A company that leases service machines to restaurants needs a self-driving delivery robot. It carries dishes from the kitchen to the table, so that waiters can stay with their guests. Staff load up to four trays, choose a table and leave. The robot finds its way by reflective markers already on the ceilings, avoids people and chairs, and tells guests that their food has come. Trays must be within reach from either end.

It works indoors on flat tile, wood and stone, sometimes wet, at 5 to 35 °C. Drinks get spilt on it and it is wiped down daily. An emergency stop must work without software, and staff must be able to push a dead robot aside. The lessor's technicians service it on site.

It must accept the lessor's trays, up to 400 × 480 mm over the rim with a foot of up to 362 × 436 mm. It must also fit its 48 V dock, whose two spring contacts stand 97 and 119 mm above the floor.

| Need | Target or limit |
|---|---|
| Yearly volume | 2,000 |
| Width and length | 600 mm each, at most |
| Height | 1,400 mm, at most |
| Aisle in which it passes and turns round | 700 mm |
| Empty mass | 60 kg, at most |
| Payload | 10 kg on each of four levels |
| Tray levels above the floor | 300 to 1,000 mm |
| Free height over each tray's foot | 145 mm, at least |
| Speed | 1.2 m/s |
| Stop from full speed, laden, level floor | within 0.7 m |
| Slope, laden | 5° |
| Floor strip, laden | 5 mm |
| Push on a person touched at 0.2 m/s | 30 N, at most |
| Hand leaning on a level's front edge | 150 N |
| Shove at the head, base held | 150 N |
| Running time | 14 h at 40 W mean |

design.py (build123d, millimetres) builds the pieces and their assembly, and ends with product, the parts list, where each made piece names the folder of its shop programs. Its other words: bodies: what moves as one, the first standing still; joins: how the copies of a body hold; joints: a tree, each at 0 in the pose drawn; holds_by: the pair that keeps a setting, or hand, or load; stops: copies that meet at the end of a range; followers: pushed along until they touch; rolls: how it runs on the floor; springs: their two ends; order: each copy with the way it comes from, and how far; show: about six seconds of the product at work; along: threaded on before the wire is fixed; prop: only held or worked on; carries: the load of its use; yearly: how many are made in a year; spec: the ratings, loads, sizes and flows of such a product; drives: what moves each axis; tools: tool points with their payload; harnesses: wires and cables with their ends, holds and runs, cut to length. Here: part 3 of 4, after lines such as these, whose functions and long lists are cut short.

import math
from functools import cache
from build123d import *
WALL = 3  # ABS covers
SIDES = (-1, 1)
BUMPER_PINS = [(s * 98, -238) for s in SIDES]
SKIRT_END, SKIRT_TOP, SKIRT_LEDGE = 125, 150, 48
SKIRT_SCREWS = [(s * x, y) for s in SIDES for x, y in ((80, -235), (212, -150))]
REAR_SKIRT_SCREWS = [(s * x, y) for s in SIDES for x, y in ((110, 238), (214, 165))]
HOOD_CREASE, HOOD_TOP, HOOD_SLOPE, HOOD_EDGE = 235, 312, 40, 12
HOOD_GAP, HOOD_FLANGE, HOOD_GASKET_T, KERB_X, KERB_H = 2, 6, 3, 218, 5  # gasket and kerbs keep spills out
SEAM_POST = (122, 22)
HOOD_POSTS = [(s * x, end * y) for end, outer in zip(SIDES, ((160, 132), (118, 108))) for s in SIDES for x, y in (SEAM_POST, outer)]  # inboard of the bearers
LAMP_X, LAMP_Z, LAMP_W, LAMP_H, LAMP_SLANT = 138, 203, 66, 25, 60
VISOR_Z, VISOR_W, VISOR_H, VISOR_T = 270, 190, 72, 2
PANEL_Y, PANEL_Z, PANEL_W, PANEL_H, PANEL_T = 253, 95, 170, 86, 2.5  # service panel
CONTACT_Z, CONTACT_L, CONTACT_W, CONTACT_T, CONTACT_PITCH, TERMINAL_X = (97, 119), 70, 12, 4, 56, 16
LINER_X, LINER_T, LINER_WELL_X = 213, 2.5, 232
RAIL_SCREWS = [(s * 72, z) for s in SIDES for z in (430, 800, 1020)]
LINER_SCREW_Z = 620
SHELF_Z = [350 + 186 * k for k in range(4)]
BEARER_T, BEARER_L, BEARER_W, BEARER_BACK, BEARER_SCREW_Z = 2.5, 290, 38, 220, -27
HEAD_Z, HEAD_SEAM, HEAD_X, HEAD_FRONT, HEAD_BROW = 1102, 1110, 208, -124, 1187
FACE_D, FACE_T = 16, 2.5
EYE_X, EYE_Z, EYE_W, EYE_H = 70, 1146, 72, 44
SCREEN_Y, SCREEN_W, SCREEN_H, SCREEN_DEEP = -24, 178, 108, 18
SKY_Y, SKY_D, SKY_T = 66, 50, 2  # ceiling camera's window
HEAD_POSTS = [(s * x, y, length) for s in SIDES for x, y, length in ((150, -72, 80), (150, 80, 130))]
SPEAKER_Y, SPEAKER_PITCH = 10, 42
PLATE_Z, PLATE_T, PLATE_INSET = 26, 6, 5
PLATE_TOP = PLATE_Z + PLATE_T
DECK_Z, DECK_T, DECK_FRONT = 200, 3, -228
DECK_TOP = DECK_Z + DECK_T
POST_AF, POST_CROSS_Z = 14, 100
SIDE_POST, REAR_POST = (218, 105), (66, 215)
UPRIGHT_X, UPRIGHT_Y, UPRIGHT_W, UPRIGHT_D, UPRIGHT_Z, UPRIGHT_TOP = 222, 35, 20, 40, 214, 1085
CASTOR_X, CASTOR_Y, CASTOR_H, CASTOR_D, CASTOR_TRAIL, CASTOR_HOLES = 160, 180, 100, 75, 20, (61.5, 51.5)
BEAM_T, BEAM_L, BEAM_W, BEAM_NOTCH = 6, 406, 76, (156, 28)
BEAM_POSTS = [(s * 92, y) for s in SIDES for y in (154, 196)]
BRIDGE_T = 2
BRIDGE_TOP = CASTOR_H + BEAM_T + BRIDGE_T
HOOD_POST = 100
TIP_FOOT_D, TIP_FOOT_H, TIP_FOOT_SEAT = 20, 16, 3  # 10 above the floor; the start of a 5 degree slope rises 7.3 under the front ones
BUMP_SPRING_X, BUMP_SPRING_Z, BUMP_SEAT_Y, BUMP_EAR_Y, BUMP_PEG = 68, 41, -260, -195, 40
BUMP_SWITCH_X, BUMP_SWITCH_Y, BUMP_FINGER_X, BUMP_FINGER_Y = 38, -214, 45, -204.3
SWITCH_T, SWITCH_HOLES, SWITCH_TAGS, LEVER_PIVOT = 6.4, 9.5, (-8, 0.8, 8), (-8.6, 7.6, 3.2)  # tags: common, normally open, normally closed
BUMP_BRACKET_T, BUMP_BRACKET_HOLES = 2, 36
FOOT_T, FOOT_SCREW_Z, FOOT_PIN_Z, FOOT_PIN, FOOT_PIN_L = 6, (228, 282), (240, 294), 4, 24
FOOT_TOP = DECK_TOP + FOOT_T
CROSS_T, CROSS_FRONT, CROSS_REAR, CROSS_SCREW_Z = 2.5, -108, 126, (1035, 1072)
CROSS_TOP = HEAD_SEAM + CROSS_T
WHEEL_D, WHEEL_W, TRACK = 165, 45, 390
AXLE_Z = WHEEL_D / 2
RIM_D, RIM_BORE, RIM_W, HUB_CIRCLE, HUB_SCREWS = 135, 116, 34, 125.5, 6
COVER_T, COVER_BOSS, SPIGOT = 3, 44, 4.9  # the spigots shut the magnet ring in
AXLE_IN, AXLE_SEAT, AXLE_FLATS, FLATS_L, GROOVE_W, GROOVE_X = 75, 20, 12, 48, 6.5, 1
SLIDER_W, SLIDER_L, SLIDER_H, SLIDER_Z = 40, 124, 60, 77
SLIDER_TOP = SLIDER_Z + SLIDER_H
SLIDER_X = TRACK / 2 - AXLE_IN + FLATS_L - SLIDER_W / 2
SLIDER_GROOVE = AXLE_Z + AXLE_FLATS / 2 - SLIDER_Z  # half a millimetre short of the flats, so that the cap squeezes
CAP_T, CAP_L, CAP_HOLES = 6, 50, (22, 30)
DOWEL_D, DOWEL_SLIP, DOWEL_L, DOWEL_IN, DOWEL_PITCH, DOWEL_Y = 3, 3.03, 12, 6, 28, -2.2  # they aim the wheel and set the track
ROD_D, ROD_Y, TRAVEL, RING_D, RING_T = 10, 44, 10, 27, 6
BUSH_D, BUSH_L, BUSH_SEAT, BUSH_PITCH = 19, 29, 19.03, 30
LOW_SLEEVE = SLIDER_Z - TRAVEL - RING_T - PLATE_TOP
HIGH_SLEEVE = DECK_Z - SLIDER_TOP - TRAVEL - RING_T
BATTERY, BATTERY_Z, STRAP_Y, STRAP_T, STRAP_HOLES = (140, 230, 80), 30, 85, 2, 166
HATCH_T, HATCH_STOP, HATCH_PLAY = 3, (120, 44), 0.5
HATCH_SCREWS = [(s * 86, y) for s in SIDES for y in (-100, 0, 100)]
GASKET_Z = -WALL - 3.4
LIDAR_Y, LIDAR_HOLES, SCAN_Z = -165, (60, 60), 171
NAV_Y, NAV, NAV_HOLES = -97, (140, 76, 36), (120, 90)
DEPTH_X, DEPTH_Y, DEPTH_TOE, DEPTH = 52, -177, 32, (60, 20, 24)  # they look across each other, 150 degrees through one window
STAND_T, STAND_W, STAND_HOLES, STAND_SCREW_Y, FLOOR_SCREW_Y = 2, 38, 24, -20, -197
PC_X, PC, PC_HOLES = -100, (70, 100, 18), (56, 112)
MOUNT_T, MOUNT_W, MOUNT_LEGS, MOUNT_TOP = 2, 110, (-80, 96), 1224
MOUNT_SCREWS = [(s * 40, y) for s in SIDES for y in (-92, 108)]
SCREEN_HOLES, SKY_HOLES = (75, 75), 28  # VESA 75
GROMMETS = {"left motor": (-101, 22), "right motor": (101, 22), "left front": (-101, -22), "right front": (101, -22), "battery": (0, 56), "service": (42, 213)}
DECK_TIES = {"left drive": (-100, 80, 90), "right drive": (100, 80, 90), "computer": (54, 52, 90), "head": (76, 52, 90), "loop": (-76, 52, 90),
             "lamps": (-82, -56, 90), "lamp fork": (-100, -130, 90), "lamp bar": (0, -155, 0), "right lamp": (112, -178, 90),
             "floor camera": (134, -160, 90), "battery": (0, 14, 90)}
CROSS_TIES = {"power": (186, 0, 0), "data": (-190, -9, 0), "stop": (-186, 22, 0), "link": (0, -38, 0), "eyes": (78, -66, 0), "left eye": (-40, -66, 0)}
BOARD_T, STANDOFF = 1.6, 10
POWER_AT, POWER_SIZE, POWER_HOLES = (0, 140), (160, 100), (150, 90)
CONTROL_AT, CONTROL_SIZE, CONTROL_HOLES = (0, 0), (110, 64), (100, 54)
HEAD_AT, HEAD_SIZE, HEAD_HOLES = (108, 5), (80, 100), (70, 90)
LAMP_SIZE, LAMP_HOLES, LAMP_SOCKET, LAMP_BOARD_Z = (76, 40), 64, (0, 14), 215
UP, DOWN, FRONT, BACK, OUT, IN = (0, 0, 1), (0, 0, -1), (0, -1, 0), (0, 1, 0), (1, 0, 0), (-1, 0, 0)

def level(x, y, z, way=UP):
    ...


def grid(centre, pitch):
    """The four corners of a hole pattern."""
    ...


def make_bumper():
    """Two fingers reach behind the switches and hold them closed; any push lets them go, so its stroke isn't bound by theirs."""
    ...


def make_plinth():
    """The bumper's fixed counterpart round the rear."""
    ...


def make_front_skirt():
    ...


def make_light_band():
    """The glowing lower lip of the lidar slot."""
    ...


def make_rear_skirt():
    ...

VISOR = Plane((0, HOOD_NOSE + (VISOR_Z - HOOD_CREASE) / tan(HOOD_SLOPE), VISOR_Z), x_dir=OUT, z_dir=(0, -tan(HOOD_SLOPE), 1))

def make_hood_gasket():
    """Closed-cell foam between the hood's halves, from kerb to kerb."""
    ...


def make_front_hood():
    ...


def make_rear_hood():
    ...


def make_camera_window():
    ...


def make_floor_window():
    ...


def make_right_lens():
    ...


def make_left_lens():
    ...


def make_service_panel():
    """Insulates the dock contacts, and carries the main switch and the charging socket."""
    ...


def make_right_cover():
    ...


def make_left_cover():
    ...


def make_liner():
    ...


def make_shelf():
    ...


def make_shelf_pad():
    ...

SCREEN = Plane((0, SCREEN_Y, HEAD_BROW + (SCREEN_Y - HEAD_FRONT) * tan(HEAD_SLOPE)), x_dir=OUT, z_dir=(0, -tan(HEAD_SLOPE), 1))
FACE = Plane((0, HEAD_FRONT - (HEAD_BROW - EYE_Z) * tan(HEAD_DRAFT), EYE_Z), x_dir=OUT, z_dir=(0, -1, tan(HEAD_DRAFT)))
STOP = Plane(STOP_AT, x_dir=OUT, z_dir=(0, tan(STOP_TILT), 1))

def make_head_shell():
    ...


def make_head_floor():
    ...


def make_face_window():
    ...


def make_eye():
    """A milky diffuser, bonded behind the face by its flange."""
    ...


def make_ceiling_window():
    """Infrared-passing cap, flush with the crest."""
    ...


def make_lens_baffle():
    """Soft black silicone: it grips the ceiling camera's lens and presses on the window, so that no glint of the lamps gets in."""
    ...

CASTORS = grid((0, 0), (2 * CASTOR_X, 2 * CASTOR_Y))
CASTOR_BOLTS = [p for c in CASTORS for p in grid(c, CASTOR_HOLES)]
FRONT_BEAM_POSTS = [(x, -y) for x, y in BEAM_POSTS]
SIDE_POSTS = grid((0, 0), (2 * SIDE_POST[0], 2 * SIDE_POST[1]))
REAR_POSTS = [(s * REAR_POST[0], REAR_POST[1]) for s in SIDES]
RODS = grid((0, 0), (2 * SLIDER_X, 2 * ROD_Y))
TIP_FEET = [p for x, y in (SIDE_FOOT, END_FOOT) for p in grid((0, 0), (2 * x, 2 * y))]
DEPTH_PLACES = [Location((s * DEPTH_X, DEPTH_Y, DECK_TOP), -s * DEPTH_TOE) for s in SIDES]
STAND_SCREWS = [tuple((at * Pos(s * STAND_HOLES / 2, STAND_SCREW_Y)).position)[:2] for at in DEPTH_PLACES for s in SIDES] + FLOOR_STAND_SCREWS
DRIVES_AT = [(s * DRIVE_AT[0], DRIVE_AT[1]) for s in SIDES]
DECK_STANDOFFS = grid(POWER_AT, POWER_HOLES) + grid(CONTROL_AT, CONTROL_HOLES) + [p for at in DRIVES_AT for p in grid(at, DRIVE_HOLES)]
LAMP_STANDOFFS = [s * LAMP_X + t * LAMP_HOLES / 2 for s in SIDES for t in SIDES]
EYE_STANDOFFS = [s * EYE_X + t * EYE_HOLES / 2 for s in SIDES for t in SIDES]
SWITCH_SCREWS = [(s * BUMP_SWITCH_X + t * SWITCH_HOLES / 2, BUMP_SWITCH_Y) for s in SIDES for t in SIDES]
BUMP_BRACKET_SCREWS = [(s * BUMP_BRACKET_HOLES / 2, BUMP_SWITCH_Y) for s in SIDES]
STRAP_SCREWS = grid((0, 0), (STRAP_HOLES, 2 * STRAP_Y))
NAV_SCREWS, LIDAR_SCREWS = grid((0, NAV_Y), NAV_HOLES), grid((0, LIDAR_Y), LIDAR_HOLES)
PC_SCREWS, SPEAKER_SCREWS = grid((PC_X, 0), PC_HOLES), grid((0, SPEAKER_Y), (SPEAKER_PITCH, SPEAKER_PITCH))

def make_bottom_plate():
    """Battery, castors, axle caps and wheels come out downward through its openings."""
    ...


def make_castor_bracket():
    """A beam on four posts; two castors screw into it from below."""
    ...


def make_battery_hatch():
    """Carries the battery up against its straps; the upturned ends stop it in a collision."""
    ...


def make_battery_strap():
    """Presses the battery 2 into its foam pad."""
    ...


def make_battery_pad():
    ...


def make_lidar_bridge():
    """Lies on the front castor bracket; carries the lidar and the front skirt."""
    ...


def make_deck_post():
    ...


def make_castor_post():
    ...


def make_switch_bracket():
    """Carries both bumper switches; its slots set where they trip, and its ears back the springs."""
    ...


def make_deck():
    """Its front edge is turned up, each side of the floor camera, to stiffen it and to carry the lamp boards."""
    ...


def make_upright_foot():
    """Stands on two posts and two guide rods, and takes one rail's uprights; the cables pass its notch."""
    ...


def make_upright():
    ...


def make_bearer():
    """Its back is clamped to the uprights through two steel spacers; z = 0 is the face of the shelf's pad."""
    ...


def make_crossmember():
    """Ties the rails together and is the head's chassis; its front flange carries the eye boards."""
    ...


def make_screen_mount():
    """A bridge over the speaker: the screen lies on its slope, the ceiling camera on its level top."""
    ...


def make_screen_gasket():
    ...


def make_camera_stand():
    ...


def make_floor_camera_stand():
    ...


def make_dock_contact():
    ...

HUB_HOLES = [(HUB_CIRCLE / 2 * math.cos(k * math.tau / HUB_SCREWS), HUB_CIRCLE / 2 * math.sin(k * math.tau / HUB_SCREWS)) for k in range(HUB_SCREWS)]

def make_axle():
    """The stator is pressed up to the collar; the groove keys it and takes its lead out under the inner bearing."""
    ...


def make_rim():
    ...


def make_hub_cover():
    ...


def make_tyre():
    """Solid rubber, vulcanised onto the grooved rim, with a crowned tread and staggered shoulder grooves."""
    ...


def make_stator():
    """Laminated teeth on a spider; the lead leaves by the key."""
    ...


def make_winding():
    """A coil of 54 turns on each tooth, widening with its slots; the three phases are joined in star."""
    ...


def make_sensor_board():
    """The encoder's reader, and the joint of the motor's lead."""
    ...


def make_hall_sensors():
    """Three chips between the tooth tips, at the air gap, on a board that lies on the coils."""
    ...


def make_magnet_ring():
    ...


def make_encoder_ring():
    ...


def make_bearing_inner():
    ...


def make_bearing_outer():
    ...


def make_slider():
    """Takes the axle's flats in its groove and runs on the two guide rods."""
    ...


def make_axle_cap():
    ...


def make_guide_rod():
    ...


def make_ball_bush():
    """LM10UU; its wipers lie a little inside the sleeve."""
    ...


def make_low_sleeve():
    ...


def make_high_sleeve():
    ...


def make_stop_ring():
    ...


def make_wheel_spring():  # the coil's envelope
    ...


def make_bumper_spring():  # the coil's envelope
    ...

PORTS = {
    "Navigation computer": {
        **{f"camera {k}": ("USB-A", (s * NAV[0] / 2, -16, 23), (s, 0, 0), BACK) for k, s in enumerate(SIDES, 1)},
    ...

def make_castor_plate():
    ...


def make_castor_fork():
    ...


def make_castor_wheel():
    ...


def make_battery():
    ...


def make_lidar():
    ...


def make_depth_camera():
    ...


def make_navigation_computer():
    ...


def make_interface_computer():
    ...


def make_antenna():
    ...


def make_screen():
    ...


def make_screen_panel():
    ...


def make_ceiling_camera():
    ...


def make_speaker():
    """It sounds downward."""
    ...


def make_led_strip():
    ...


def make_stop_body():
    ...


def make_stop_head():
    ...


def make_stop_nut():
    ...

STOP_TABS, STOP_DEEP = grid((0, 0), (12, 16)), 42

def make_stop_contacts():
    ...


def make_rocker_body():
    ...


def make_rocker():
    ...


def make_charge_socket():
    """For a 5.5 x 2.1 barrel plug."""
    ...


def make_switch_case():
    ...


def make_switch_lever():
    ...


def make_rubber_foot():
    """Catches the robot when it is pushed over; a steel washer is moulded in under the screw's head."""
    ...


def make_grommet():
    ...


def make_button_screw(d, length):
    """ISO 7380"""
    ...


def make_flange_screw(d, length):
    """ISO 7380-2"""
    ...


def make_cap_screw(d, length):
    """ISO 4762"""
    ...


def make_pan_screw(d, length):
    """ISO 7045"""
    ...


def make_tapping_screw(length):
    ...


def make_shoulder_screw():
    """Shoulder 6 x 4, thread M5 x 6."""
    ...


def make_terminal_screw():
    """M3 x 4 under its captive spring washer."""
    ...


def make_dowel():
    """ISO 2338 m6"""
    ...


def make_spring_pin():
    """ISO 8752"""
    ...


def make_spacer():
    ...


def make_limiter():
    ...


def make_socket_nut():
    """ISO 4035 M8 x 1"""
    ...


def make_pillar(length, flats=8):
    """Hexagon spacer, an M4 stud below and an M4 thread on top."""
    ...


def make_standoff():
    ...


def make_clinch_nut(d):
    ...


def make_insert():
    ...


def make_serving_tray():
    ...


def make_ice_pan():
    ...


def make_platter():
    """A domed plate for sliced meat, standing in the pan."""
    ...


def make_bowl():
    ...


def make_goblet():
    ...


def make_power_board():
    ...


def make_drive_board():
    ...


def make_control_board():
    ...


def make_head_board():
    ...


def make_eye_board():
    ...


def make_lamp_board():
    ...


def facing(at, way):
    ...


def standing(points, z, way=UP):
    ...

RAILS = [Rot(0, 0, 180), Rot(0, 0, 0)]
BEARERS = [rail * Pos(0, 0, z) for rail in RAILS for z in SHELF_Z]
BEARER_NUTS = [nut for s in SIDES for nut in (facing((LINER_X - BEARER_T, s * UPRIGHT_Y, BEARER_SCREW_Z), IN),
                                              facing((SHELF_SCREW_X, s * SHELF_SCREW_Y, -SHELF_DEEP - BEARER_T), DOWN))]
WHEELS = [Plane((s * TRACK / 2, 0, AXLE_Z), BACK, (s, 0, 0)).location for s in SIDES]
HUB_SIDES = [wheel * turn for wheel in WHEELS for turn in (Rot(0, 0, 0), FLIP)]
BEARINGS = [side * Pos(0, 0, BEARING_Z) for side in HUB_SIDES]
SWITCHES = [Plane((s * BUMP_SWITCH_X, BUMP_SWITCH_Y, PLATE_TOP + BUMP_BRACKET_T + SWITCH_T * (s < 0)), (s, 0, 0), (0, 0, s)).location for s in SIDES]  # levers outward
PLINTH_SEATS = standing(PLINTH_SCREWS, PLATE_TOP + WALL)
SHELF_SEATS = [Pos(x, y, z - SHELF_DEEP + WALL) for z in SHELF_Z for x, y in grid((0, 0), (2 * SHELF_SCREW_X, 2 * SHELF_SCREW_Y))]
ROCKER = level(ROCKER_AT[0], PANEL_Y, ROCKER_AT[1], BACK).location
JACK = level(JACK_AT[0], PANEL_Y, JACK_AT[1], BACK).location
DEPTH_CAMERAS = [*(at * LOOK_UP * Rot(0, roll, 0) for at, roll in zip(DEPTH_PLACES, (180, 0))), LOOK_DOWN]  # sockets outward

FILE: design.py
UNITS = {"Navigation computer-1": Pos(0, NAV_Y, DECK_TOP), "Interface computer-1": Pos(PC_X, 0, CROSS_TOP), "Lidar-1": Pos(0, LIDAR_Y, BRIDGE_TOP),
         "Battery-1": Pos(0, 0, BATTERY_Z), "Touchscreen-1": SCREEN.location, "Ceiling camera-1": Pos(0, SKY_Y, MOUNT_TOP),
         **{f"Depth camera-{k}": at for k, at in enumerate(DEPTH_CAMERAS, 1)}}
BOARD_Z, HEAD_BOARD_Z = DECK_Z + STANDOFF, HEAD_SEAM + STANDOFF
ANTENNA_AT = (PC_X + 24, 40, CROSS_TOP + PC[2])


def on_rails(x, points, way=OUT):
    return [rail * facing((x, y, z), way) for rail in RAILS for y, z in points]


def on_uprights(heights, x=UPRIGHT_X + UPRIGHT_W, way=OUT):
    return on_rails(x, [(s * UPRIGHT_Y, z) for z in heights for s in SIDES], way)


# What each set of fasteners holds: the piece, and its places. Liquid threadlocker cracks ABS and PC, so none is used: machine screws,
# but for the terminals', come with a dry nylon patch. Mouldings are held by flanged heads: M5 at 2.5 N m on steel limiters,
# M4 at 0.5 N m and M3 at 0.25 N m, which keeps the plastic under 15 MPa.
FASTENERS = {
    "castor posts": ("Screw M6x16", standing(FRONT_BEAM_POSTS + BEAM_POSTS, PLATE_Z, DOWN)),
    "castor brackets": ("Screw M6x16", standing(FRONT_BEAM_POSTS, BRIDGE_TOP) + standing(BEAM_POSTS, CASTOR_H + BEAM_T)),
    "castors": ("Screw M8x10", standing(CASTOR_BOLTS, CASTOR_H - 2.5, DOWN)),
    "switch bracket": ("Screw M4x8", standing(BUMP_BRACKET_SCREWS, PLATE_TOP + BUMP_BRACKET_T)),
    "switches": ("Screw M2x10", standing(SWITCH_SCREWS, PLATE_TOP + BUMP_BRACKET_T + SWITCH_T)),
    "spring pegs": ("Pillar 40", [facing((s * BUMP_SPRING_X, BUMP_EAR_Y, BUMP_SPRING_Z), FRONT) for s in SIDES]),
    "bumper": ("Shoulder screw", standing(BUMPER_PINS, PLATE_TOP + 4)),
    "plinth limiters": ("Limiter", PLINTH_SEATS),
    "plinth": ("Flange screw M5x8", PLINTH_SEATS),
    "hubs": ("Screw M4x10", [side * Pos(x, y, RIM_W / 2 + COVER_T) for side in HUB_SIDES for x, y in HUB_HOLES]),
    "axle caps": ("Cap screw M6x20", standing([p for s in SIDES for p in grid((s * SLIDER_X, 0), CAP_HOLES)], AXLE_Z - AXLE_FLATS / 2 - CAP_T, DOWN)),
    "axle dowels": ("Dowel", standing([(s * SLIDER_X + t * DOWEL_PITCH / 2, DOWEL_Y) for s in SIDES for t in SIDES], SLIDER_Z + SLIDER_GROOVE + DOWEL_IN, DOWN)),
    "rod feet": ("Screw M5x16", standing(RODS, PLATE_Z, DOWN)),
    "rod heads": ("Screw M5x16", standing(RODS, FOOT_TOP)),
    "post feet": ("Screw M6x16", standing(SIDE_POSTS + REAR_POSTS, PLATE_Z, DOWN)),
    "post heads": ("Screw M6x16", standing(SIDE_POSTS, FOOT_TOP) + standing(REAR_POSTS, DECK_TOP)),
    "straps": ("Screw M4x8", standing(STRAP_SCREWS, PLATE_TOP + STRAP_T)),
    "hatch": ("Screw M5x8", standing(HATCH_SCREWS, PLATE_Z - HATCH_T, DOWN)),
    "rubber feet": ("Screw M5x8", standing(TIP_FEET, PLATE_Z - TIP_FOOT_SEAT, DOWN)),
    "lidar": ("Screw M3x8", standing(LIDAR_SCREWS, BRIDGE_TOP + 4)),
    "front skirt": ("Flange screw M4x8", standing(SKIRT_SCREWS, BRIDGE_TOP + WALL)),
    "rear skirt": ("Tapping screw 13", standing(REAR_SKIRT_SCREWS, DECK_TOP)),
    "contacts": ("Flange screw M3x6", [facing((s * CONTACT_PITCH / 2, PANEL_Y - PANEL_T, z), FRONT) for z in CONTACT_Z for s in SIDES]),
    "terminals": ("Terminal screw", [facing((TERMINAL_X, PANEL_Y, z), FRONT) for z in CONTACT_Z]),
    "service panel": ("Flange screw M4x10", [facing((x, y + POST_AF / 2 + WALL, POST_CROSS_Z), BACK) for x, y in REAR_POSTS]),
    "deck standoffs": ("Standoff", standing(DECK_STANDOFFS, DECK_Z) + [facing((x, DECK_FRONT + DECK_T, LAMP_BOARD_Z), FRONT) for x in LAMP_STANDOFFS]),
    "deck boards": ("Screw M3x6", standing(DECK_STANDOFFS, BOARD_Z + BOARD_T)),
    "lamp boards": ("Screw M3x6", [facing((x, DECK_FRONT + DECK_T - STANDOFF - BOARD_T, LAMP_BOARD_Z), FRONT) for x in LAMP_STANDOFFS]),
    "navigation computer": ("Screw M4x8", standing(NAV_SCREWS, DECK_TOP + 2)),
    "depth cameras": ("Screw M3x6", [at * facing((s * STAND_HOLES / 2, DEPTH[1] / 2 + STAND_T, 0), BACK) for at in DEPTH_CAMERAS for s in SIDES]),
    "camera stands": ("Screw M4x8", standing(STAND_SCREWS, DECK_TOP + STAND_T)),
    "hood pillars": ("Pillar 100", standing(HOOD_POSTS, DECK_TOP)),
    "hoods": ("Flange screw M4x10", standing(HOOD_POSTS, DECK_TOP + HOOD_POST + WALL)),
    "upright pins": ("Spring pin", on_uprights(FOOT_PIN_Z, UPRIGHT_X - FOOT_T)),
    "uprights": ("Screw M6x30", on_uprights(FOOT_SCREW_Z)),
    "peg nuts": ("Clinch nut M4", [facing((s * BUMP_SPRING_X, BUMP_EAR_Y + BUMP_BRACKET_T, BUMP_SPRING_Z), BACK) for s in SIDES]),
    "lidar nuts": ("Clinch nut M3", standing(LIDAR_SCREWS, BRIDGE_TOP - BRIDGE_T, DOWN)),
    "skirt nuts": ("Clinch nut M4", standing(SKIRT_SCREWS, BRIDGE_TOP - BRIDGE_T, DOWN)),
    "deck nuts": ("Clinch nut M4", standing(HOOD_POSTS + NAV_SCREWS + STAND_SCREWS, DECK_Z, DOWN)),
    "computer and speaker nuts": ("Clinch nut M3", standing(PC_SCREWS + SPEAKER_SCREWS, HEAD_SEAM, DOWN)),
    "screen mount nuts": ("Clinch nut M4", standing(MOUNT_SCREWS, HEAD_SEAM, DOWN)),
    "crossmember nuts": ("Clinch nut M5", on_uprights(CROSS_SCREW_Z, UPRIGHT_X - CROSS_T, IN)),
    **{f"bearer {k} nuts": ("Clinch nut M5", [at * nut for nut in BEARER_NUTS]) for k, at in enumerate(BEARERS, 1)},
    "crossmember": ("Screw M5x25", on_uprights(CROSS_SCREW_Z)),
    "head standoffs": ("Standoff", standing(grid(HEAD_AT, HEAD_HOLES), HEAD_SEAM) + [facing((x, CROSS_FRONT + CROSS_T, EYE_Z), FRONT) for x in EYE_STANDOFFS]),
    "head board": ("Screw M3x6", standing(grid(HEAD_AT, HEAD_HOLES), HEAD_BOARD_Z + BOARD_T)),
    "eye boards": ("Screw M3x6", [facing((x, CROSS_FRONT + CROSS_T - STANDOFF - BOARD_T, EYE_Z), FRONT) for x in EYE_STANDOFFS]),
    "computer and speaker": ("Screw M3x6", standing(PC_SCREWS + SPEAKER_SCREWS, CROSS_TOP + 2)),
    "screen": ("Screw M4x8", [SCREEN.location * at for at in standing(grid((0, 0), SCREEN_HOLES), -SCREEN_DEEP - MOUNT_T, DOWN)]),
    "ceiling camera": ("Screw M3x6", standing([(s * SKY_HOLES / 2, SKY_Y) for s in SIDES], MOUNT_TOP - MOUNT_T, DOWN)),
    "screen mount": ("Screw M4x8", standing(MOUNT_SCREWS, CROSS_TOP + MOUNT_T)),
    "inserts": ("Insert", [facing((x, y, CROSS_TOP + length), DOWN) for x, y, length in HEAD_POSTS]),
    "short pillars": ("Pillar 80", [facing((x, y, CROSS_TOP + length), DOWN) for x, y, length in HEAD_POSTS if y < 0]),
    "long pillars": ("Pillar 130", [facing((x, y, CROSS_TOP + length), DOWN) for x, y, length in HEAD_POSTS if y > 0]),
    "head": ("Flange screw M4x12", standing([p[:2] for p in HEAD_POSTS], HEAD_SEAM - WALL, DOWN)),
    "liners": ("Tapping screw 16", on_uprights([LINER_SCREW_Z], LINER_X, IN)),
    "bearer spacers": ("Spacer", on_uprights([z + BEARER_SCREW_Z for z in SHELF_Z], UPRIGHT_X, IN)),
    "bearers": ("Screw M5x35", on_uprights([z + BEARER_SCREW_Z for z in SHELF_Z])),
    "shelf limiters": ("Limiter", SHELF_SEATS),
    "shelves": ("Flange screw M5x8", SHELF_SEATS),
    "covers inside": ("Tapping screw 13", on_rails(LINER_WELL_X - LINER_T, RAIL_SCREWS, IN)),
    "covers outside": ("Flange screw M4x10", on_rails(SIDE_POST[0] + POST_AF / 2 + WALL, [(s * SIDE_POST[1], POST_CROSS_Z) for s in SIDES])),
}


def placed(piece, shape):
    return [at * shape for name, places in FASTENERS.values() if name == piece for at in places]


def names(piece, last, first=1):
    return [f"{piece}-{k}" for k in range(first, last + 1)]


def fasteners(job):
    """The names of the copies that do a job."""
    piece, places = FASTENERS[job]
    earlier = list(FASTENERS.values())[:list(FASTENERS).index(job)]
    start = sum(len(used) for name, used in earlier if name == piece)
    return names(piece, start + len(places), start + 1)


def put(copies, way=UP, travel=60):
    return {"put": [copies] if isinstance(copies, str) else copies, "from": way, "travel": travel}


def fasten(job, first=0, count=None):
    """The steps that fit a job's fasteners, one for each way from which they come."""
    steps = {}
    for name, at in list(zip(fasteners(job), FASTENERS[job][1]))[first:][:count]:
        steps.setdefault(tuple(round(v, 4) + 0 for v in Plane(at).z_dir), []).append(name)
    return [put(copies, way, 40) for way, copies in steps.items()]


def group(name, first, *steps):
    return {"group": name, "steps": [{"put": [first] if isinstance(first, str) else first}, *steps]}


if __name__ == "__main__":
    liner, shelf, shelf_pad, bearer, eye = make_liner(), make_shelf(), make_shelf_pad(), make_bearer(), make_eye()
    castor_bracket, castor_plate, castor_fork, castor_wheel = make_castor_bracket(), make_castor_plate(), make_castor_fork(), make_castor_wheel()
    castor_post, hall_sensors, rubber_foot = make_castor_post(), make_hall_sensors(), make_rubber_foot()
    axle, rim, hub_cover, tyre, slider, axle_cap = make_axle(), make_rim(), make_hub_cover(), make_tyre(), make_slider(), make_axle_cap()
    stator, winding, sensor_board, magnet_ring, encoder_ring = make_stator(), make_winding(), make_sensor_board(), make_magnet_ring(), make_encoder_ring()
    bearing_inner, bearing_outer, bush, guide_rod, stop_ring = make_bearing_inner(), make_bearing_outer(), make_ball_bush(), make_guide_rod(), make_stop_ring()
    low_sleeve, high_sleeve, wheel_spring, bumper_spring = make_low_sleeve(), make_high_sleeve(), make_wheel_spring(), make_bumper_spring()
    deck_post, upright_foot, upright, battery_strap, grommet = make_deck_post(), make_upright_foot(), make_upright(), make_battery_strap(), make_grommet()
    switch_case, switch_lever, dock_contact, camera_stand = make_switch_case(), make_switch_lever(), make_dock_contact(), make_camera_stand()
    depth_camera, drive_board, lamp_board, eye_board, goblet = make_depth_camera(), make_drive_board(), make_lamp_board(), make_eye_board(), make_goblet()
    assembly = Compound(children=[
        make_bottom_plate(),  # Bottom plate-1
        *[at * castor_post for at in standing(FRONT_BEAM_POSTS + BEAM_POSTS, PLATE_TOP)],  # Castor post
        *[Location((0, 0, CASTOR_H), turn) * castor_bracket for turn in (180, 0)],  # Castor bracket
        *[at * castor_plate for at in standing(CASTORS, CASTOR_H)],  # Castor plate
        *[at * castor_fork for at in standing(CASTORS, CASTOR_H)],  # Castor fork
        *[at * castor_wheel for at in standing(CASTORS, CASTOR_H)],  # Castor wheel
        *[at * rubber_foot for at in standing(TIP_FEET, PLATE_Z, DOWN)],  # Rubber foot
        *[at * axle for at in WHEELS],  # Axle
        *[at * stator for at in WHEELS],  # Stator
        *[at * winding for at in WHEELS],  # Winding
        *[at * sensor_board for at in WHEELS],  # Motor sensors
        *[at * hall_sensors for at in WHEELS],  # Hall sensors
        *[at * magnet_ring for at in WHEELS],  # Magnet ring
        *[at * encoder_ring for at in WHEELS],  # Encoder ring
        *[at * rim for at in WHEELS],  # Rim
        *[at * tyre for at in WHEELS],  # Tyre
        *[at * hub_cover for at in HUB_SIDES],  # Hub cover
        *[at * bearing_inner for at in BEARINGS],  # Bearing inner ring
        *[at * bearing_outer for at in BEARINGS],  # Bearing outer ring
        *[Pos(s * SLIDER_X, 0, SLIDER_Z) * slider for s in SIDES],  # Slider
        *[Pos(s * SLIDER_X, 0, AXLE_Z - AXLE_FLATS / 2 - CAP_T) * axle_cap for s in SIDES],  # Axle cap

        *[Pos(x, y, SLIDER_Z + (SLIDER_H - BUSH_L + s * BUSH_PITCH) / 2) * bush for x, y in RODS for s in SIDES],  # Ball bush
        *[at * guide_rod for at in standing(RODS, PLATE_TOP)],  # Guide rod
        *[at * low_sleeve for at in standing(RODS, PLATE_TOP)],  # Low sleeve
        *[at * high_sleeve for at in standing(RODS, DECK_Z - HIGH_SLEEVE)],  # High sleeve
        *[at * stop_ring for z in (PLATE_TOP + LOW_SLEEVE, SLIDER_TOP + TRAVEL) for at in standing(RODS, z)],  # Stop ring
        *[at * wheel_spring for at in standing(RODS, SLIDER_TOP)],  # Wheel spring
        *[at * deck_post for at in standing(REAR_POSTS, PLATE_TOP) + [Location((x, y, PLATE_TOP), 90) for x, y in SIDE_POSTS]],  # Deck post
        Pos(0, 0, PLATE_Z) * make_battery_hatch(),  # Battery hatch-1
        Pos(0, 0, PLATE_Z) * make_battery_pad(),  # Battery pad-1
        UNITS["Battery-1"] * make_battery(),  # Battery-1
        *[Pos(0, s * STRAP_Y, PLATE_TOP) * battery_strap for s in SIDES],  # Battery strap
        make_bumper(),  # Bumper-1
        make_plinth(),  # Plinth-1
        make_switch_bracket(),  # Switch bracket-1
        *[at * switch_case for at in SWITCHES],  # Bumper switch
        *[at * switch_lever for at in SWITCHES],  # Switch lever
        *[facing((s * BUMP_SPRING_X, BUMP_EAR_Y, BUMP_SPRING_Z), FRONT) * bumper_spring for s in SIDES],  # Bumper spring
        make_lidar_bridge(),  # Lidar bridge-1
        UNITS["Lidar-1"] * make_lidar(),  # Lidar-1
        make_front_skirt(),  # Front skirt-1
        make_led_strip(),  # LED strip-1
        make_light_band(),  # Light band-1
        make_rear_skirt(),  # Rear skirt-1
        make_service_panel(),  # Service panel-1
        *[level(0, PANEL_Y, z, BACK).location * dock_contact for z in CONTACT_Z],  # Dock contact
        ROCKER * make_rocker_body(),  # Main switch-1
        ROCKER * make_rocker(),  # Rocker-1
        JACK * make_charge_socket(),  # Charging socket-1
        JACK * Pos(0, 0, -PANEL_T - 4) * make_socket_nut(),  # Socket nut-1
        make_deck(),  # Deck-1
        *[at * grommet for at in standing(GROMMETS.values(), DECK_Z)],  # Grommet
        Pos(*POWER_AT, BOARD_Z) * make_power_board(),  # Power board-1
        Pos(*CONTROL_AT, BOARD_Z) * make_control_board(),  # Control board-1
        *[at * drive_board for at in standing(DRIVES_AT, BOARD_Z)],  # Drive board
        *[level(s * LAMP_X, DECK_FRONT + DECK_T - STANDOFF, LAMP_BOARD_Z, FRONT).location * lamp_board for s in SIDES],  # Lamp board
        UNITS["Navigation computer-1"] * make_navigation_computer(),  # Navigation computer-1
        *[at * camera_stand for at in DEPTH_PLACES],  # Camera stand
        make_floor_camera_stand(),  # Floor camera stand-1
        *[at * depth_camera for at in DEPTH_CAMERAS],  # Depth camera
        make_front_hood(),  # Front hood-1
        make_rear_hood(),  # Rear hood-1
        level(0, HOOD_GAP / 2, HOOD_TOP, FRONT).location * make_hood_gasket(),  # Hood gasket-1
        make_floor_window(),  # Floor window-1
        VISOR.offset(-VISOR_T).location * make_camera_window(),  # Camera window-1
        make_left_lens(),  # Left lens-1
        make_right_lens(),  # Right lens-1
        *[rail * upright_foot for rail in RAILS],  # Upright foot
        *[rail * Pos(UPRIGHT_X + UPRIGHT_W / 2, s * UPRIGHT_Y) * upright for rail in RAILS for s in SIDES],  # Upright
        *[rail * liner for rail in RAILS],  # Liner
        make_left_cover(),  # Left cover-1
        make_right_cover(),  # Right cover-1
        *[at * bearer for at in BEARERS],  # Bearer
        *[Pos(0, 0, z) * shelf for z in SHELF_Z],  # Shelf
        *[Pos(0, 0, z) * shelf_pad for z in SHELF_Z],  # Shelf pad
        make_crossmember(),  # Crossmember-1
        Pos(*HEAD_AT, HEAD_BOARD_Z) * make_head_board(),  # Head board-1
        *[level(s * EYE_X, CROSS_FRONT + CROSS_T - STANDOFF, EYE_Z, FRONT).location * eye_board for s in SIDES],  # Eye board
        UNITS["Interface computer-1"] * make_interface_computer(),  # Interface computer-1
        Pos(ANTENNA_AT) * make_antenna(),  # Antenna-1
        Pos(0, SPEAKER_Y, CROSS_TOP) * make_speaker(),  # Speaker-1
        make_screen_mount(),  # Screen mount-1
        SCREEN.location * make_screen(),  # Touchscreen-1
        SCREEN.location * make_screen_panel(),  # Screen panel-1
        SCREEN.offset(GASKET_Z).location * make_screen_gasket(),  # Screen gasket-1
        UNITS["Ceiling camera-1"] * make_ceiling_camera(),  # Ceiling camera-1
        make_lens_baffle(),  # Lens baffle-1
        make_ceiling_window(),  # Ceiling window-1
        make_head_shell(),  # Head shell-1
        make_head_floor(),  # Head floor-1
        FACE.location * make_face_window(),  # Face window-1
        *[FACE.location * Pos(s * EYE_X, 0, FACE_D - FACE_T) * eye for s in SIDES],  # Eye
        STOP.location * make_stop_body(),  # Stop button body-1
        STOP.location * make_stop_head(),  # Stop button head-1
        STOP.location * make_stop_nut(),  # Stop button nut-1
        STOP.location * make_stop_contacts(),  # Stop button contacts-1
        *placed("Screw M2x10", make_pan_screw(2, 10)),  # Screw M2x10
        *placed("Screw M3x6", make_pan_screw(3, 6)),  # Screw M3x6
        *placed("Screw M3x8", make_pan_screw(3, 8)),  # Screw M3x8
        *placed("Screw M4x8", make_button_screw(4, 8)),  # Screw M4x8
        *placed("Screw M4x10", make_button_screw(4, 10)),  # Screw M4x10
        *placed("Screw M5x8", make_button_screw(5, 8)),  # Screw M5x8
        *placed("Screw M5x16", make_button_screw(5, 16)),  # Screw M5x16
        *placed("Screw M5x25", make_button_screw(5, 25)),  # Screw M5x25
        *placed("Screw M5x35", make_button_screw(5, 35)),  # Screw M5x35
        *placed("Screw M6x16", make_button_screw(6, 16)),  # Screw M6x16
        *placed("Screw M6x30", make_button_screw(6, 30)),  # Screw M6x30
        *placed("Screw M8x10", make_button_screw(8, 10)),  # Screw M8x10
        *placed("Flange screw M3x6", make_flange_screw(3, 6)),  # Flange screw M3x6
        *placed("Flange screw M4x8", make_flange_screw(4, 8)),  # Flange screw M4x8
        *placed("Flange screw M4x10", make_flange_screw(4, 10)),  # Flange screw M4x10
        *placed("Flange screw M4x12", make_flange_screw(4, 12)),  # Flange screw M4x12
        *placed("Flange screw M5x8", make_flange_screw(5, 8)),  # Flange screw M5x8
        *placed("Cap screw M6x20", make_cap_screw(6, 20)),  # Cap screw M6x20
        *placed("Tapping screw 13", make_tapping_screw(13)),  # Tapping screw 13
        *placed("Tapping screw 16", make_tapping_screw(16)),  # Tapping screw 16
        *placed("Shoulder screw", make_shoulder_screw()),  # Shoulder screw
        *placed("Terminal screw", make_terminal_screw()),  # Terminal screw
        *placed("Dowel", make_dowel()),  # Dowel
        *placed("Spring pin", make_spring_pin()),  # Spring pin
        *placed("Spacer", make_spacer()),  # Spacer
        *placed("Limiter", make_limiter()),  # Limiter
        *placed("Clinch nut M3", make_clinch_nut(3)),  # Clinch nut M3
        *placed("Clinch nut M4", make_clinch_nut(4)),  # Clinch nut M4
        *placed("Clinch nut M5", make_clinch_nut(5)),  # Clinch nut M5
        *placed("Standoff", make_standoff()),  # Standoff
        *placed("Insert", make_insert()),  # Insert
        *placed("Pillar 40", make_pillar(BUMP_PEG, 7)),  # Pillar 40
        *placed("Pillar 80", make_pillar(80)),  # Pillar 80
        *placed("Pillar 100", make_pillar(HOOD_POST)),  # Pillar 100
        *placed("Pillar 130", make_pillar(130)),  # Pillar 130
        Pos(0, 0, SHELF_Z[3]) * make_serving_tray(),  # Serving tray-1
        *[Pos(s * 94, -90, SHELF_Z[3] + 1) * goblet for s in SIDES],  # Goblet
        Pos(0, -100, SHELF_Z[2]) * make_bowl(),  # Bowl-1
        Pos(0, -4, SHELF_Z[1]) * make_ice_pan(),  # Ice pan-1
        Pos(10, -58, SHELF_Z[1] + 1) * make_platter(),  # Platter-1
    ])


# ---------------------------------------------------------------- wiring

# Rails
#   BAT, +48V  48 V 12 Ah battery, 10 A fuse; charged from the socket or the dock through diodes and a 4 A fuse. Both are sensed; the plug locks the drives out.
#   VSW        48 V, 2 A fuse, through the main switch and a soft start of 1.6 A; feeds the converters
#   VMOT       48 V, 8 A, through the drive relay and a transistor in series; each contact of the stop button opens one of them, and both are watched
#   +12V       power board, 3 A, in three fused branches:
#                base, 1.5 A: control board, and through a resettable fuse each its lamps, light strip and the drives' logic and brake relays
#                head, 2 A: head board, and through a resettable fuse the eyes
#                stop, 0.2 A resettable: stop loop and relay coil
#   +5V        power board, 5 A: navigation computer and its sensors, 2.9 A; head board, 3 A: interface computer, its USB loads, amplifier
# Loads
#   Hub motors, Hall sensors, encoders   a drive board each, 9 A peak a phase; Left and Right motor. Every stop is braked at 1.2 m/s2,
#                                        into the battery or, with VMOT cut, into the board's brake resistor. Without power a relay
#                                        closes the windings through resistors: laden, it stops in 0.6 m, and can be pushed slowly.
#   Drive boards                         power board J3 and J4, Drive supply; control board J2 and J3, Drive link
#   Bumper switches, lamps, light strip  control board J6, J5 and J7; Bumper, Lamps, Strip
#   Lidar, depth cameras                 navigation computer; Lidar, Depth camera
#   Stop button                          power board J8; Stop loop, up the left rail beside the Network cable, and Stop lead
#   Eyes, speaker                        head board J2 and J3, fed by Head supply up the right rail; Eyes, Speaker
#   Touchscreen, ceiling camera          interface computer; Screen, Ceiling camera


def socket(board, ref, label):
    return {"board": board, "ref": ref, "keyed": f"labelled {label}"}


def port(copy, kind, at, out, row, **more):
    return {"on": copy, "by": kind, "at": at, "out": out, "row": row, **more}


def jack(copy, name="lead"):
    """A plug in one of a bought unit's sockets."""
    kind, at, out, row = PORTS[copy.split("-")[0]][name]
    mouth = Plane(UNITS[copy] * Plane(at, row, out).location)
    return port(copy, kind, mouth.origin, mouth.z_dir, mouth.x_dir)


def sheet_tie(name, d):
    """A tie through a pair of slots in the deck or the crossmember, round a bundle d across."""
    copy, top, (x, y, angle) = ("Deck-1", DECK_TOP, DECK_TIES[name]) if name in DECK_TIES else ("Crossmember-1", CROSS_TOP, CROSS_TIES[name])
    return {"tie": copy, "at": (x, y, top + d / 2), "along": BACK if angle else OUT}


def pillar_tie(side, end, z, d, way=None):
    """A tie round the hood's pillar that stands beside a grommet."""
    x, y = side * SEAM_POST[0], end * SEAM_POST[1]
    return {"tie": fasteners("hood pillars")[HOOD_POSTS.index((x, y))], "at": Vector(x, y, z) + Vector(way or (-side, 0, 0)) * (4.7 + d / 2), "along": UP}


def rail_ties(side, end, d):
    """Ties round one upright, in the channel between the two."""
    copy = f"Upright-{2 + side + (side == end)}"
    return {f"rail {k}": {"tie": copy, "at": (side * CHANNEL_X, end * (UPRIGHT_Y - UPRIGHT_D / 2 - d / 2), z), "along": UP} for k, z in enumerate(RAIL_TIE_Z)}


def taped(copy, at, along):
    return {"by": "tape", "on": copy, "at": at, "along": along}


def straight(size, amps, *cores):
    """Wires from end a to end b, pin for pin, as "net colour"."""
    return [[core.split()[0], f"a.{pin}", f"b.{pin}", f"{size} {core.split()[1]}", amps] for pin, core in enumerate(cores, 1) if core]


def lead(name, after, a, b, via, holds=None, cover=None, **conductors):
    """A harness without branches."""
    return {"name": name, "after": after, "ends": {"a": a, "b": b}, "holds": holds or {},
            "runs": [{"via": ["a", *via, "b"], **({"cover": cover} if cover else {})}], **conductors}


CHANNEL_X, RAIL_TIE_PITCH = UPRIGHT_X + UPRIGHT_W / 2, 141
RAIL_TIE_Z = [305 + RAIL_TIE_PITCH * k for k in range(6)]
UP_THE_RAIL = [item for k in range(len(RAIL_TIE_Z)) for item in (RAIL_TIE_PITCH + 1, f"rail {k}")][1:]
POWER, CONTROL, HEAD, NAV_PC, HEAD_PC = "Power board-1", "Control board-1", "Head board-1", "Navigation computer-1", "Interface computer-1"
BASE_DONE, HEAD_DONE = fasteners("hood pillars")[0], "@head chassis"
LATER = {"after": BASE_DONE}
USB = [{"kind": "USB cable", "d": 3.5, "from": "a", "to": "b", "amps": 0.6}]
MOTOR_CABLE_Y = GROOVE_X + 3.2
MOTOR_CORES = [("HA", "white", 0.01), ("HB", "grey", 0.01), ("U", "yellow 0.75 mm2", 3.3), ("V", "green 0.75 mm2", 3.3), ("W", "blue 0.75 mm2", 3.3),
               ("HC", "pink", 0.01), ("+5V", "red", 0.05), ("GND", "black", 0.05), ("EA", "brown", 0.01), ("EB", "violet", 0.01)]
STOP_WIRES = straight("AWG22", 0.04, "+12V_STOP red", "COIL orange", "GUARD white", "GND black")
STOP_PLUG = (-168, 78, CROSS_TOP + 6)
HARNESSES = [
    # Its loop lets the battery down through the hatch, to be unplugged outside
    lead("Battery", BASE_DONE, jack("Battery-1"), socket(POWER, "J1", "battery"),
         [195, (45, -70, 170), (0, -55, 188), "deck", 135, (*GROMMETS["battery"], DECK_Z)],
         {"deck": {**sheet_tie("battery", 6), "at": (*DECK_TIES["battery"][:2], DECK_Z - 3)}},
         "braid", wires=straight("AWG16 silicone", 8, "GND black", "BAT red")),
    *[harness for k, (s, hand) in enumerate(zip(SIDES, ("Left", "Right")), 1) for harness in (
        lead(f"{hand} motor", BASE_DONE, port(f"Stator-{k}", "lead", (s * (TRACK / 2 - 6), MOTOR_CABLE_Y, AXLE_Z), (-s, 0, 0), UP),
             {**socket(f"Drive board-{k}", "J2", hand), "fitted_in_place": True},
             [AXLE_IN - 10, "axle", 188, (s * 84, 10, 120), (*GROMMETS[f"{hand.lower()} motor"], DECK_Z), "pillar", 180, (s * 128, 90, 265)],
             {"axle": {"tie": f"Axle-{k}", "at": (s * (TRACK / 2 - AXLE_IN + 4), MOTOR_CABLE_Y, AXLE_Z), "along": OUT}, "pillar": pillar_tie(s, 1, 230, 5.8)},
             cables=[{"kind": "3x0.75 + 7x0.08 robot cable, signal cores screened to GND", "d": 5.8, "from": "a", "to": "b",
                      "cores": [[net, str(pin), str(pin), colour, amps] for pin, (net, colour, amps) in enumerate(MOTOR_CORES, 1)]}]),
        lead(f"Drive supply {k}", BASE_DONE, socket(POWER, f"J{k + 2}", hand), socket(f"Drive board-{k}", "J1", hand), [120],
             cover="twisted", wires=straight("AWG16 silicone", 3.2, "GND black", "VMOT red")),
        lead(f"Drive link {k}", BASE_DONE, socket(CONTROL, f"J{k + 1}", hand), socket(f"Drive board-{k}", "J3", hand), [110, "tie", 110 - 15 * s],
             {"tie": sheet_tie(f"{hand.lower()} drive", 2.6)}, "twisted",
             wires=straight("AWG26", 0.13, "GND black", f"TX{k}>RX white", f"RX{k}>TX green", None, f"KEEP{k}>KEEP yellow")),
        lead(f"Depth camera {k}", BASE_DONE, jack(NAV_PC, f"camera {k}"), jack(f"Depth camera-{k}"), [120], cables=USB))],
    lead("Depth camera 3", BASE_DONE, jack(NAV_PC, "camera 3"), {**jack("Depth camera-3"), "exit": OUT}, [85, "tie", 135, (100, -208, 228)],
         {"tie": sheet_tie("floor camera", 3.5)}, cables=USB),
    lead("Control supply", BASE_DONE, socket(POWER, "J5", "control"), socket(CONTROL, "J1", "power"), [100], cover="braid",
         wires=straight("AWG24", 0.6, "+12V_BASE>+12V yellow", "GND black", "ENABLE white", "RUN green", "LEVEL blue", "HALT orange", "LIVE violet", "PLUGGED grey", "DOCKED brown")),
    lead("Computer supply", BASE_DONE, socket(POWER, "J6", "computer"), jack(NAV_PC, "supply"), [82, "tie", 95],
         {"tie": sheet_tie("computer", 4.8)}, "twisted", wires=straight("AWG18", 2.9, "+5V red", "GND black")),
    lead("Computer link", BASE_DONE, socket(CONTROL, "J4", "computer"), jack(NAV_PC, "link"), [60],
         cover="twisted", wires=straight("AWG26", 0.02, "GND black", "TX3 white", "RX3 green")),
    lead("Lidar", BASE_DONE, jack("Lidar-1"), jack(NAV_PC, "lidar"), [60, "bridge", 130, "deck", 120, (*GROMMETS["right front"], DECK_Z), "pillar", 95],
         {"bridge": taped("Lidar bridge-1", (72, -135, BRIDGE_TOP + 1.8), BACK), "deck": taped("Deck-1", (95, -75, DECK_Z - 1.8), BACK),
          "pillar": pillar_tie(1, -1, 245, 3.4, FRONT)}, "braid",
         wires=straight("AWG26", 0.4, "+5V red", "GND black", "SCAN white", "SPIN green")),
    lead("Strip", BASE_DONE, port("LED strip-1", "lead", (189.5, -SKIRT_END, SKIRT_TOP + 5), BACK, UP), socket(CONTROL, "J7", "strip"),
         [75, "deck", 145, (*GROMMETS["right front"], DECK_Z), "pillar", 95],
         {"deck": taped("Deck-1", (150, -105, DECK_Z - 1.1), OUT), "pillar": pillar_tie(1, -1, 228, 2)}, "twisted", wires=straight("AWG26", 0.17, "+12V_STRIP red", "STRIP black")),
    {"name": "Bumper", "after": fasteners("castor posts")[0],  # soldered and tied while the bottom plate lies open
     "ends": {"a": {**socket(CONTROL, "J6", "bumper"), **LATER},
              **{f"s{k}": port(f"Bumper switch-{k}", "solder", (at * Pos(sum(SWITCH_TAGS[:2]) / 2, -9.3, SWITCH_T / 2)).position, FRONT, OUT,
                               pitch=SWITCH_TAGS[1] - SWITCH_TAGS[0]) for k, at in enumerate(SWITCHES, 1)}},
     "holds": {"pillar": {**pillar_tie(-1, -1, 228, 3.4), **LATER}, "deck": {**taped("Deck-1", (-95, -75, DECK_Z - 1.8), BACK), **LATER},
               "post": {"tie": "Castor post-1", "at": Vector(*FRONT_BEAM_POSTS[0], 62) + Vector(9.8, 0), "along": UP},
               "plate": taped("Bottom plate-1", (0, -170, PLATE_TOP + 1.8), BACK),
               "front": taped("Switch bracket-1", (0, BUMP_SWITCH_Y, PLATE_TOP + BUMP_BRACKET_T + 1.8), BACK)},
     "runs": [{"via": ["a", 95, "pillar", 100, (*GROMMETS["left front"], DECK_Z), "deck", 180, (-86, -113, 95), "post", 115, "plate", 45, "front"], "cover": "braid"},
              *[["front", 52, (s * 17, -237, 37), f"s{k}"] for k, s in enumerate(SIDES, 1)]],
     "wires": [wire for k in (1, 2) for wire in ([f"BUMP{k}", f"a.{2 * k - 1}", f"s{k}.1", "AWG26 white", 0.01], ["GND", f"a.{2 * k}", f"s{k}.2", "AWG26 black", 0.01])]},
    {"name": "Lamps", "after": BASE_DONE,
     "ends": {"a": socket(CONTROL, "J5", "lamps"), **{f"l{k}": socket(f"Lamp board-{k}", "J1", "lamp") for k in (1, 2)}},
     "holds": {"side": sheet_tie("lamps", 2.6), "fork": sheet_tie("lamp fork", 2.6), "bar": sheet_tie("lamp bar", 2), "right": sheet_tie("right lamp", 2)},
     "runs": [["a", 85, "side", 78, "fork", 118, "l1"], ["fork", 116, (-70, -155, DECK_TOP + 3), "bar", 126, (80, -155, DECK_TOP + 3), "right", 72, "l2"]],
     "wires": [wire for k in (1, 2) for wire in (["+12V_LAMPS>+12V", f"a.{2 * k - 1}", f"l{k}.1", "AWG26 red", 0.02], [f"LAMP{k}>GND", f"a.{2 * k}", f"l{k}.2", "AWG26 black", 0.02])]},
    {"name": "Service panel", "after": fasteners("terminals")[0],  # on the bench
     "ends": {"a": {**socket(POWER, "J2", "panel"), **LATER},
              "switch": port("Main switch-1", "spade 4.8", (ROCKER * Pos(0, 0, -16)).position, FRONT, UP, pitch=7),
              "jack": port("Charging socket-1", "solder", (JACK * Pos(0, 0, -13)).position, FRONT, UP, pitch=4),
              **{f"dock {k}": port(fasteners("terminals")[k - 1], "ring M3", (TERMINAL_X, PANEL_Y, z), IN, FRONT) for k, z in enumerate(CONTACT_Z, 1)}},
     "holds": {"post": {"tie": "Deck post-2", "at": (REAR_POST[0] - 11.3, REAR_POST[1], 165), "along": UP, **LATER}, "fork": {"at": (0, 205, 125), "along": UP}},
     "runs": [{"via": ["a", 125, (*GROMMETS["service"], DECK_Z), "post", 75, "fork"], "cover": "braid"},
              ["fork", 75, "switch"], ["fork", 80, "jack"], ["fork", 65, "dock 1"], ["fork", 55, "dock 2"]],
     "wires": [["KEY", "a.1", "switch.1", "AWG20 orange", 1], ["VSW", "a.4", "switch.2", "AWG20 yellow", 1], ["JACK", "a.2", "jack.1", "AWG20 red", 3],
               ["GND", "a.5", "jack.2", "AWG20 black", 3], ["DOCK", "a.3", "dock 2.1", "AWG20 red", 3], ["GND", "a.6", "dock 1.1", "AWG20 black", 3]]},
    lead("Head supply", HEAD_DONE, socket(POWER, "J7", "head"), socket(HEAD, "J1", "supply"),
         [70, "deck", 135, (90, 0, 212), "foot", 138, (UPRIGHT_X, 4, 250), *UP_THE_RAIL, 150, (CHANNEL_X, 5, HEAD_Z), "head", 70],
         {"deck": sheet_tie("head", 4), "foot": taped("Upright foot-2", (160, 0, FOOT_TOP + 2), OUT), **rail_ties(1, 1, 4), "head": sheet_tie("power", 4)},
         "braid", wires=straight("AWG22", 1.2, "+12V_HEAD>+12V yellow", None, "GND black")),
    lead("Network", HEAD_DONE, jack(NAV_PC, "network"), jack(HEAD_PC, "network"),
         [95, "foot", 143, (-UPRIGHT_X, -6, 255), *UP_THE_RAIL, 148, (-CHANNEL_X, -10, HEAD_Z), "head", 34],
         {"foot": taped("Upright foot-1", (-160, -26, FOOT_TOP + 2), (-2, 1, 0)), **rail_ties(-1, -1, 4), "head": sheet_tie("data", 4)},
         cables=[{"kind": "Cat6 slim patch cable", "d": 3.8, "from": "a", "to": "b"}]),
    lead("Stop loop", HEAD_DONE, socket(POWER, "J8", "stop"),
         port("Crossmember-1", "JST SM 4", STOP_PLUG, FRONT, OUT, mates="Stop lead.a"),
         [70, "deck", 135, (-90, 0, 212), "foot", 138, (-UPRIGHT_X, 6, 250), *UP_THE_RAIL, 150, (-CHANNEL_X, 14, HEAD_Z), "head", 55],
         {"deck": sheet_tie("loop", 4.6), "foot": taped("Upright foot-1", (-160, 4, FOOT_TOP + 2.3), OUT), **rail_ties(-1, 1, 4.6), "head": sheet_tie("stop", 4.6)},
         "yellow braid", wires=STOP_WIRES),
    # Fitted to the contacts on the bench; it reaches its plug with the head shell lifted clear
    lead("Stop lead", "Stop button contacts-1", port("Crossmember-1", "JST SM 4", STOP_PLUG, BACK, OUT, mates="Stop loop.b", after="@head shell"),
         port("Stop button contacts-1", "spade 2.8", STOP.offset(5 - STOP_DEEP).origin, -STOP.z_dir, OUT,
              pins={str(k): STOP.from_local_coords((x, y, 5 - STOP_DEEP)) for k, (x, y) in enumerate(STOP_TABS, 1)}),
         [280, (-178, 108, 1160), (-176, 40, 1185), (-135, 30, 1165), (-112, 70, 1140)], cover="yellow braid", wires=STOP_WIRES),
    {"name": "Eyes", "after": HEAD_DONE,
     "ends": {"a": socket(HEAD, "J2", "eyes"), **{f"e{k}": socket(f"Eye board-{k}", "J1", "eye") for k in (1, 2)}},
     "holds": {"fork": sheet_tie("eyes", 2.6), "left": sheet_tie("left eye", 2)},
     "runs": [["a", 60, "fork", 80, "e2"], ["fork", 125, "left", 85, "e1"]],
     "wires": [wire for k in (1, 2) for wire in (["+12V_EYES>+12V", f"a.{2 * k - 1}", f"e{k}.1", "AWG26 red", 0.04], [f"EYE{k}>GND", f"a.{2 * k}", f"e{k}.2", "AWG26 black", 0.04])]},
    lead("Speaker", HEAD_DONE, socket(HEAD, "J3", "speaker"), port("Speaker-1", "solder", (27, SPEAKER_Y, CROSS_TOP + 10), OUT, BACK, pitch=10), [70],
         cover="twisted", wires=straight("AWG26", 0.4, "SPK1 red", "SPK2 black")),
    lead("Head link", HEAD_DONE, socket(HEAD, "J4", "computer"), jack(HEAD_PC, "link"), [100, "tie", 65],
         {"tie": sheet_tie("link", 5)}, "braid",
         wires=straight("AWG24", 1.8, "+5V red", "GND black") + straight("AWG24", 0.01, None, None, "ON1 white", "ON2 grey", "VOICE1 green", "VOICE2 blue")),
    lead("Screen", "@screen", jack(HEAD_PC, "screen"), jack("Touchscreen-1"), [100], cables=USB),
    lead("Ceiling camera", "@screen", jack(HEAD_PC, "camera"), jack("Ceiling camera-1"), [150], cables=USB),
]


# ---------------------------------------------------------------- the product

STEEL, SHEET, ALLOY, BAR = "mild steel S235", "steel DC01", "aluminium 5052-H32", "aluminium 6061-T6"
BLACK, POWDER, ZINC = "#141418 plastic", "black paint", "zinc steel"
MADE = {
    "Bottom plate": (STEEL, POWDER), "Castor bracket": (STEEL, ZINC), "Lidar bridge": (SHEET, POWDER), "Switch bracket": (SHEET, ZINC),
    "Battery strap": (SHEET, ZINC), "Battery pad": ("foam", "black foam"), "Deck post": ("free-cutting steel 11SMnPb30", ZINC), "Deck": (ALLOY, "aluminium"),
    "Castor post": ("free-cutting steel 11SMnPb30", ZINC), "Battery hatch": (SHEET, POWDER), "Floor camera stand": (SHEET, POWDER),
    "Hood gasket": ("foam", "black foam"), "Floor window": ("PC", "#101014 plastic"),
    "Camera stand": (SHEET, POWDER), "Upright foot": (STEEL, POWDER), "Upright": ("aluminium 6063-T6", "aluminium"), "Bearer": (SHEET, POWDER),
    "Crossmember": (ALLOY, "aluminium"), "Screen mount": (ALLOY, "aluminium"), "Screen gasket": ("foam", "black foam"), "Dock contact": ("brass C260", "nickel"),
    "Axle": ("steel C45", "blackened steel"), "Rim": (BAR, "aluminium"), "Hub cover": ("aluminium A380", "aluminium"), "Tyre": ("rubber NR", "black rubber"),
    "Slider": (BAR, "aluminium"), "Axle cap": (STEEL, ZINC), "Guide rod": ("hardened shaft steel", "steel"), "Stop ring": ("rubber NR", "black rubber"),
    "Low sleeve": ("acetal (POM)", BLACK), "High sleeve": ("acetal (POM)", BLACK), "Wheel spring": ("spring steel", "steel"), "Bumper spring": ("spring steel", "steel"),
    "Plinth": ("ABS", BLACK), "Lens baffle": ("silicone", "black rubber"),
    "Bumper": ("ABS", BLACK), "Front skirt": ("ABS", "#14162c plastic"), "Rear skirt": ("ABS", "#14162c plastic"), "Service panel": ("ABS V0", BLACK),
    "Front hood": ("ABS", BLACK), "Rear hood": ("ABS", BLACK), "Light band": ("PC", "#1e28ff plastic"), "Camera window": ("acrylic", "#08080c plastic"),
    "Left lens": ("PC", "#e04a24 plastic"), "Right lens": ("PC", "#e04a24 plastic"), "Left cover": ("ABS", "white plastic"), "Right cover": ("ABS", "white plastic"),
    "Liner": ("ABS", BLACK), "Shelf": ("ABS", "#3c1016 plastic"), "Shelf pad": ("silicone", "#96323c plastic"), "Head shell": ("ABS", "#9a9088 paint"),
    "Head floor": ("ABS", BLACK), "Face window": ("PC", "#0c0c24 plastic"), "Eye": ("PC", "#6cc4ff plastic"), "Ceiling window": ("PC", "#08080c plastic"),
    **{f"{kind} board": ("FR4", "green plastic") for kind in ("Power", "Drive", "Control", "Head", "Eye", "Lamp")},
}


def thread(d, pitch, start, end, male=False):
    return {"male": male, "d": d, "pitch": pitch, "from": start, "to": end}


def bought(name, material, finish, grams, *threads):
    return {"bought": name, "material": material, "finish": finish, "grams": grams, **({"threads": threads} if threads else {})}


CASTOR = "service robot swivel castor 75 x 25, trail 20, polyurethane tread, 75 kg"
MOTOR = "frameless outer-rotor hub motor 116 x 22, 48 V 90 W, 1.8 N m per A, 2.8 ohm, Hall sensors and encoder reader"
BEARING = "ball bearing 6202-2RS C3"
STOP_BUTTON = "emergency stop button 22 mm, short body, 40 mm head, twist release, 2 NC"
MAIN_SWITCH = "snap-in DC rocker switch 20 round, 60 V 3 A"
MICROSWITCH = "lever microswitch 20 x 10, trips at 1.5 of its 4 mm, gold contacts, 30 V 0.1 A"
TOUCHSCREEN = "7 inch touchscreen 1024 x 600, USB-C, 5 V 3 W"
INTERFACE = "interface computer 2 GB, 16 GB, 2.4 GHz radio, 5 V 5 W"
BOUGHT = {
    "Castor plate": bought(CASTOR, ZINC, ZINC, 153), "Castor fork": bought(CASTOR, ZINC, ZINC, 194), "Castor wheel": bought(CASTOR, "rubber", "grey", 87),
    "Stator": bought(MOTOR, "electrical steel", "steel", 680), "Winding": bought(MOTOR, "copper", "copper", 340),
    "Motor sensors": bought(MOTOR, "FR4", "green plastic", 8), "Hall sensors": bought(MOTOR, "FR4", "green plastic", 1.4),
    "Magnet ring": bought(MOTOR, "steel", "nickel", 300),
    "Encoder ring": bought("magnetic encoder ring 54 x 44 x 4, 4096 steps", "ferrite", "black ferrite", 12),
    "Bearing inner ring": bought(BEARING, "steel", "steel", 15), "Bearing outer ring": bought(BEARING, "steel", "steel", 30),
    "Ball bush": bought("linear ball bush 10 x 19 x 29, standard, 372 N", "bearing steel", "ground steel", 30),
    "Battery": bought("lithium-ion battery 48 V 12 Ah, 13S, with protection board and thermistor", "ABS", "#1c64c8 plastic", 4000),
    "Lidar": bought("scanning lidar, serial, 5 V 2 W", "ABS", BLACK, 220),
    "Depth camera": bought("stereo depth camera 87 degrees, USB-C, 5 V 1.5 W", "aluminium", "dark grey paint", 60,
                           *[thread(3, 0.5, (s * STAND_HOLES / 2, DEPTH[1] / 2, 0), (s * STAND_HOLES / 2, DEPTH[1] / 2 - 6, 0)) for s in SIDES]),
    "Navigation computer": bought("fanless navigation computer, 5 V 8 W", "aluminium", "dark grey paint", 600),
    "Interface computer": bought(INTERFACE, "aluminium", "dark grey paint", 170), "Antenna": bought(INTERFACE, "ABS", BLACK, 6),
    "Touchscreen": bought(TOUCHSCREEN, "aluminium", "#24242c paint", 260,
                          *[thread(4, 0.7, (x, y, -SCREEN_DEEP), (x, y, 8 - SCREEN_DEEP)) for x, y in grid((0, 0), SCREEN_HOLES)]),
    "Screen panel": bought(TOUCHSCREEN, "PC", "#c4dcff plastic", 70),
    "Ceiling camera": bought("infrared ceiling camera 120 degrees, USB-C, 5 V 1 W", "ABS", BLACK, 45,
                             *[thread(3, 0.5, (s * SKY_HOLES / 2, 0, 0), (s * SKY_HOLES / 2, 0, 6)) for s in SIDES]),
    "Speaker": bought("loudspeaker 52 x 52, front flange, 8 ohm, 5 W", ZINC, ZINC, 106),
    "LED strip": bought("blue LED strip 8 wide, 12 V 2 W, self-adhesive", "silicone", "white plastic", 16),
    "Stop button body": bought(STOP_BUTTON, "PA6", "yellow plastic", 9, thread(22, 1, (0, 0, -16), (0, 0, -0.5), True)),
    "Stop button head": bought(STOP_BUTTON, "PA6", "red plastic", 12),
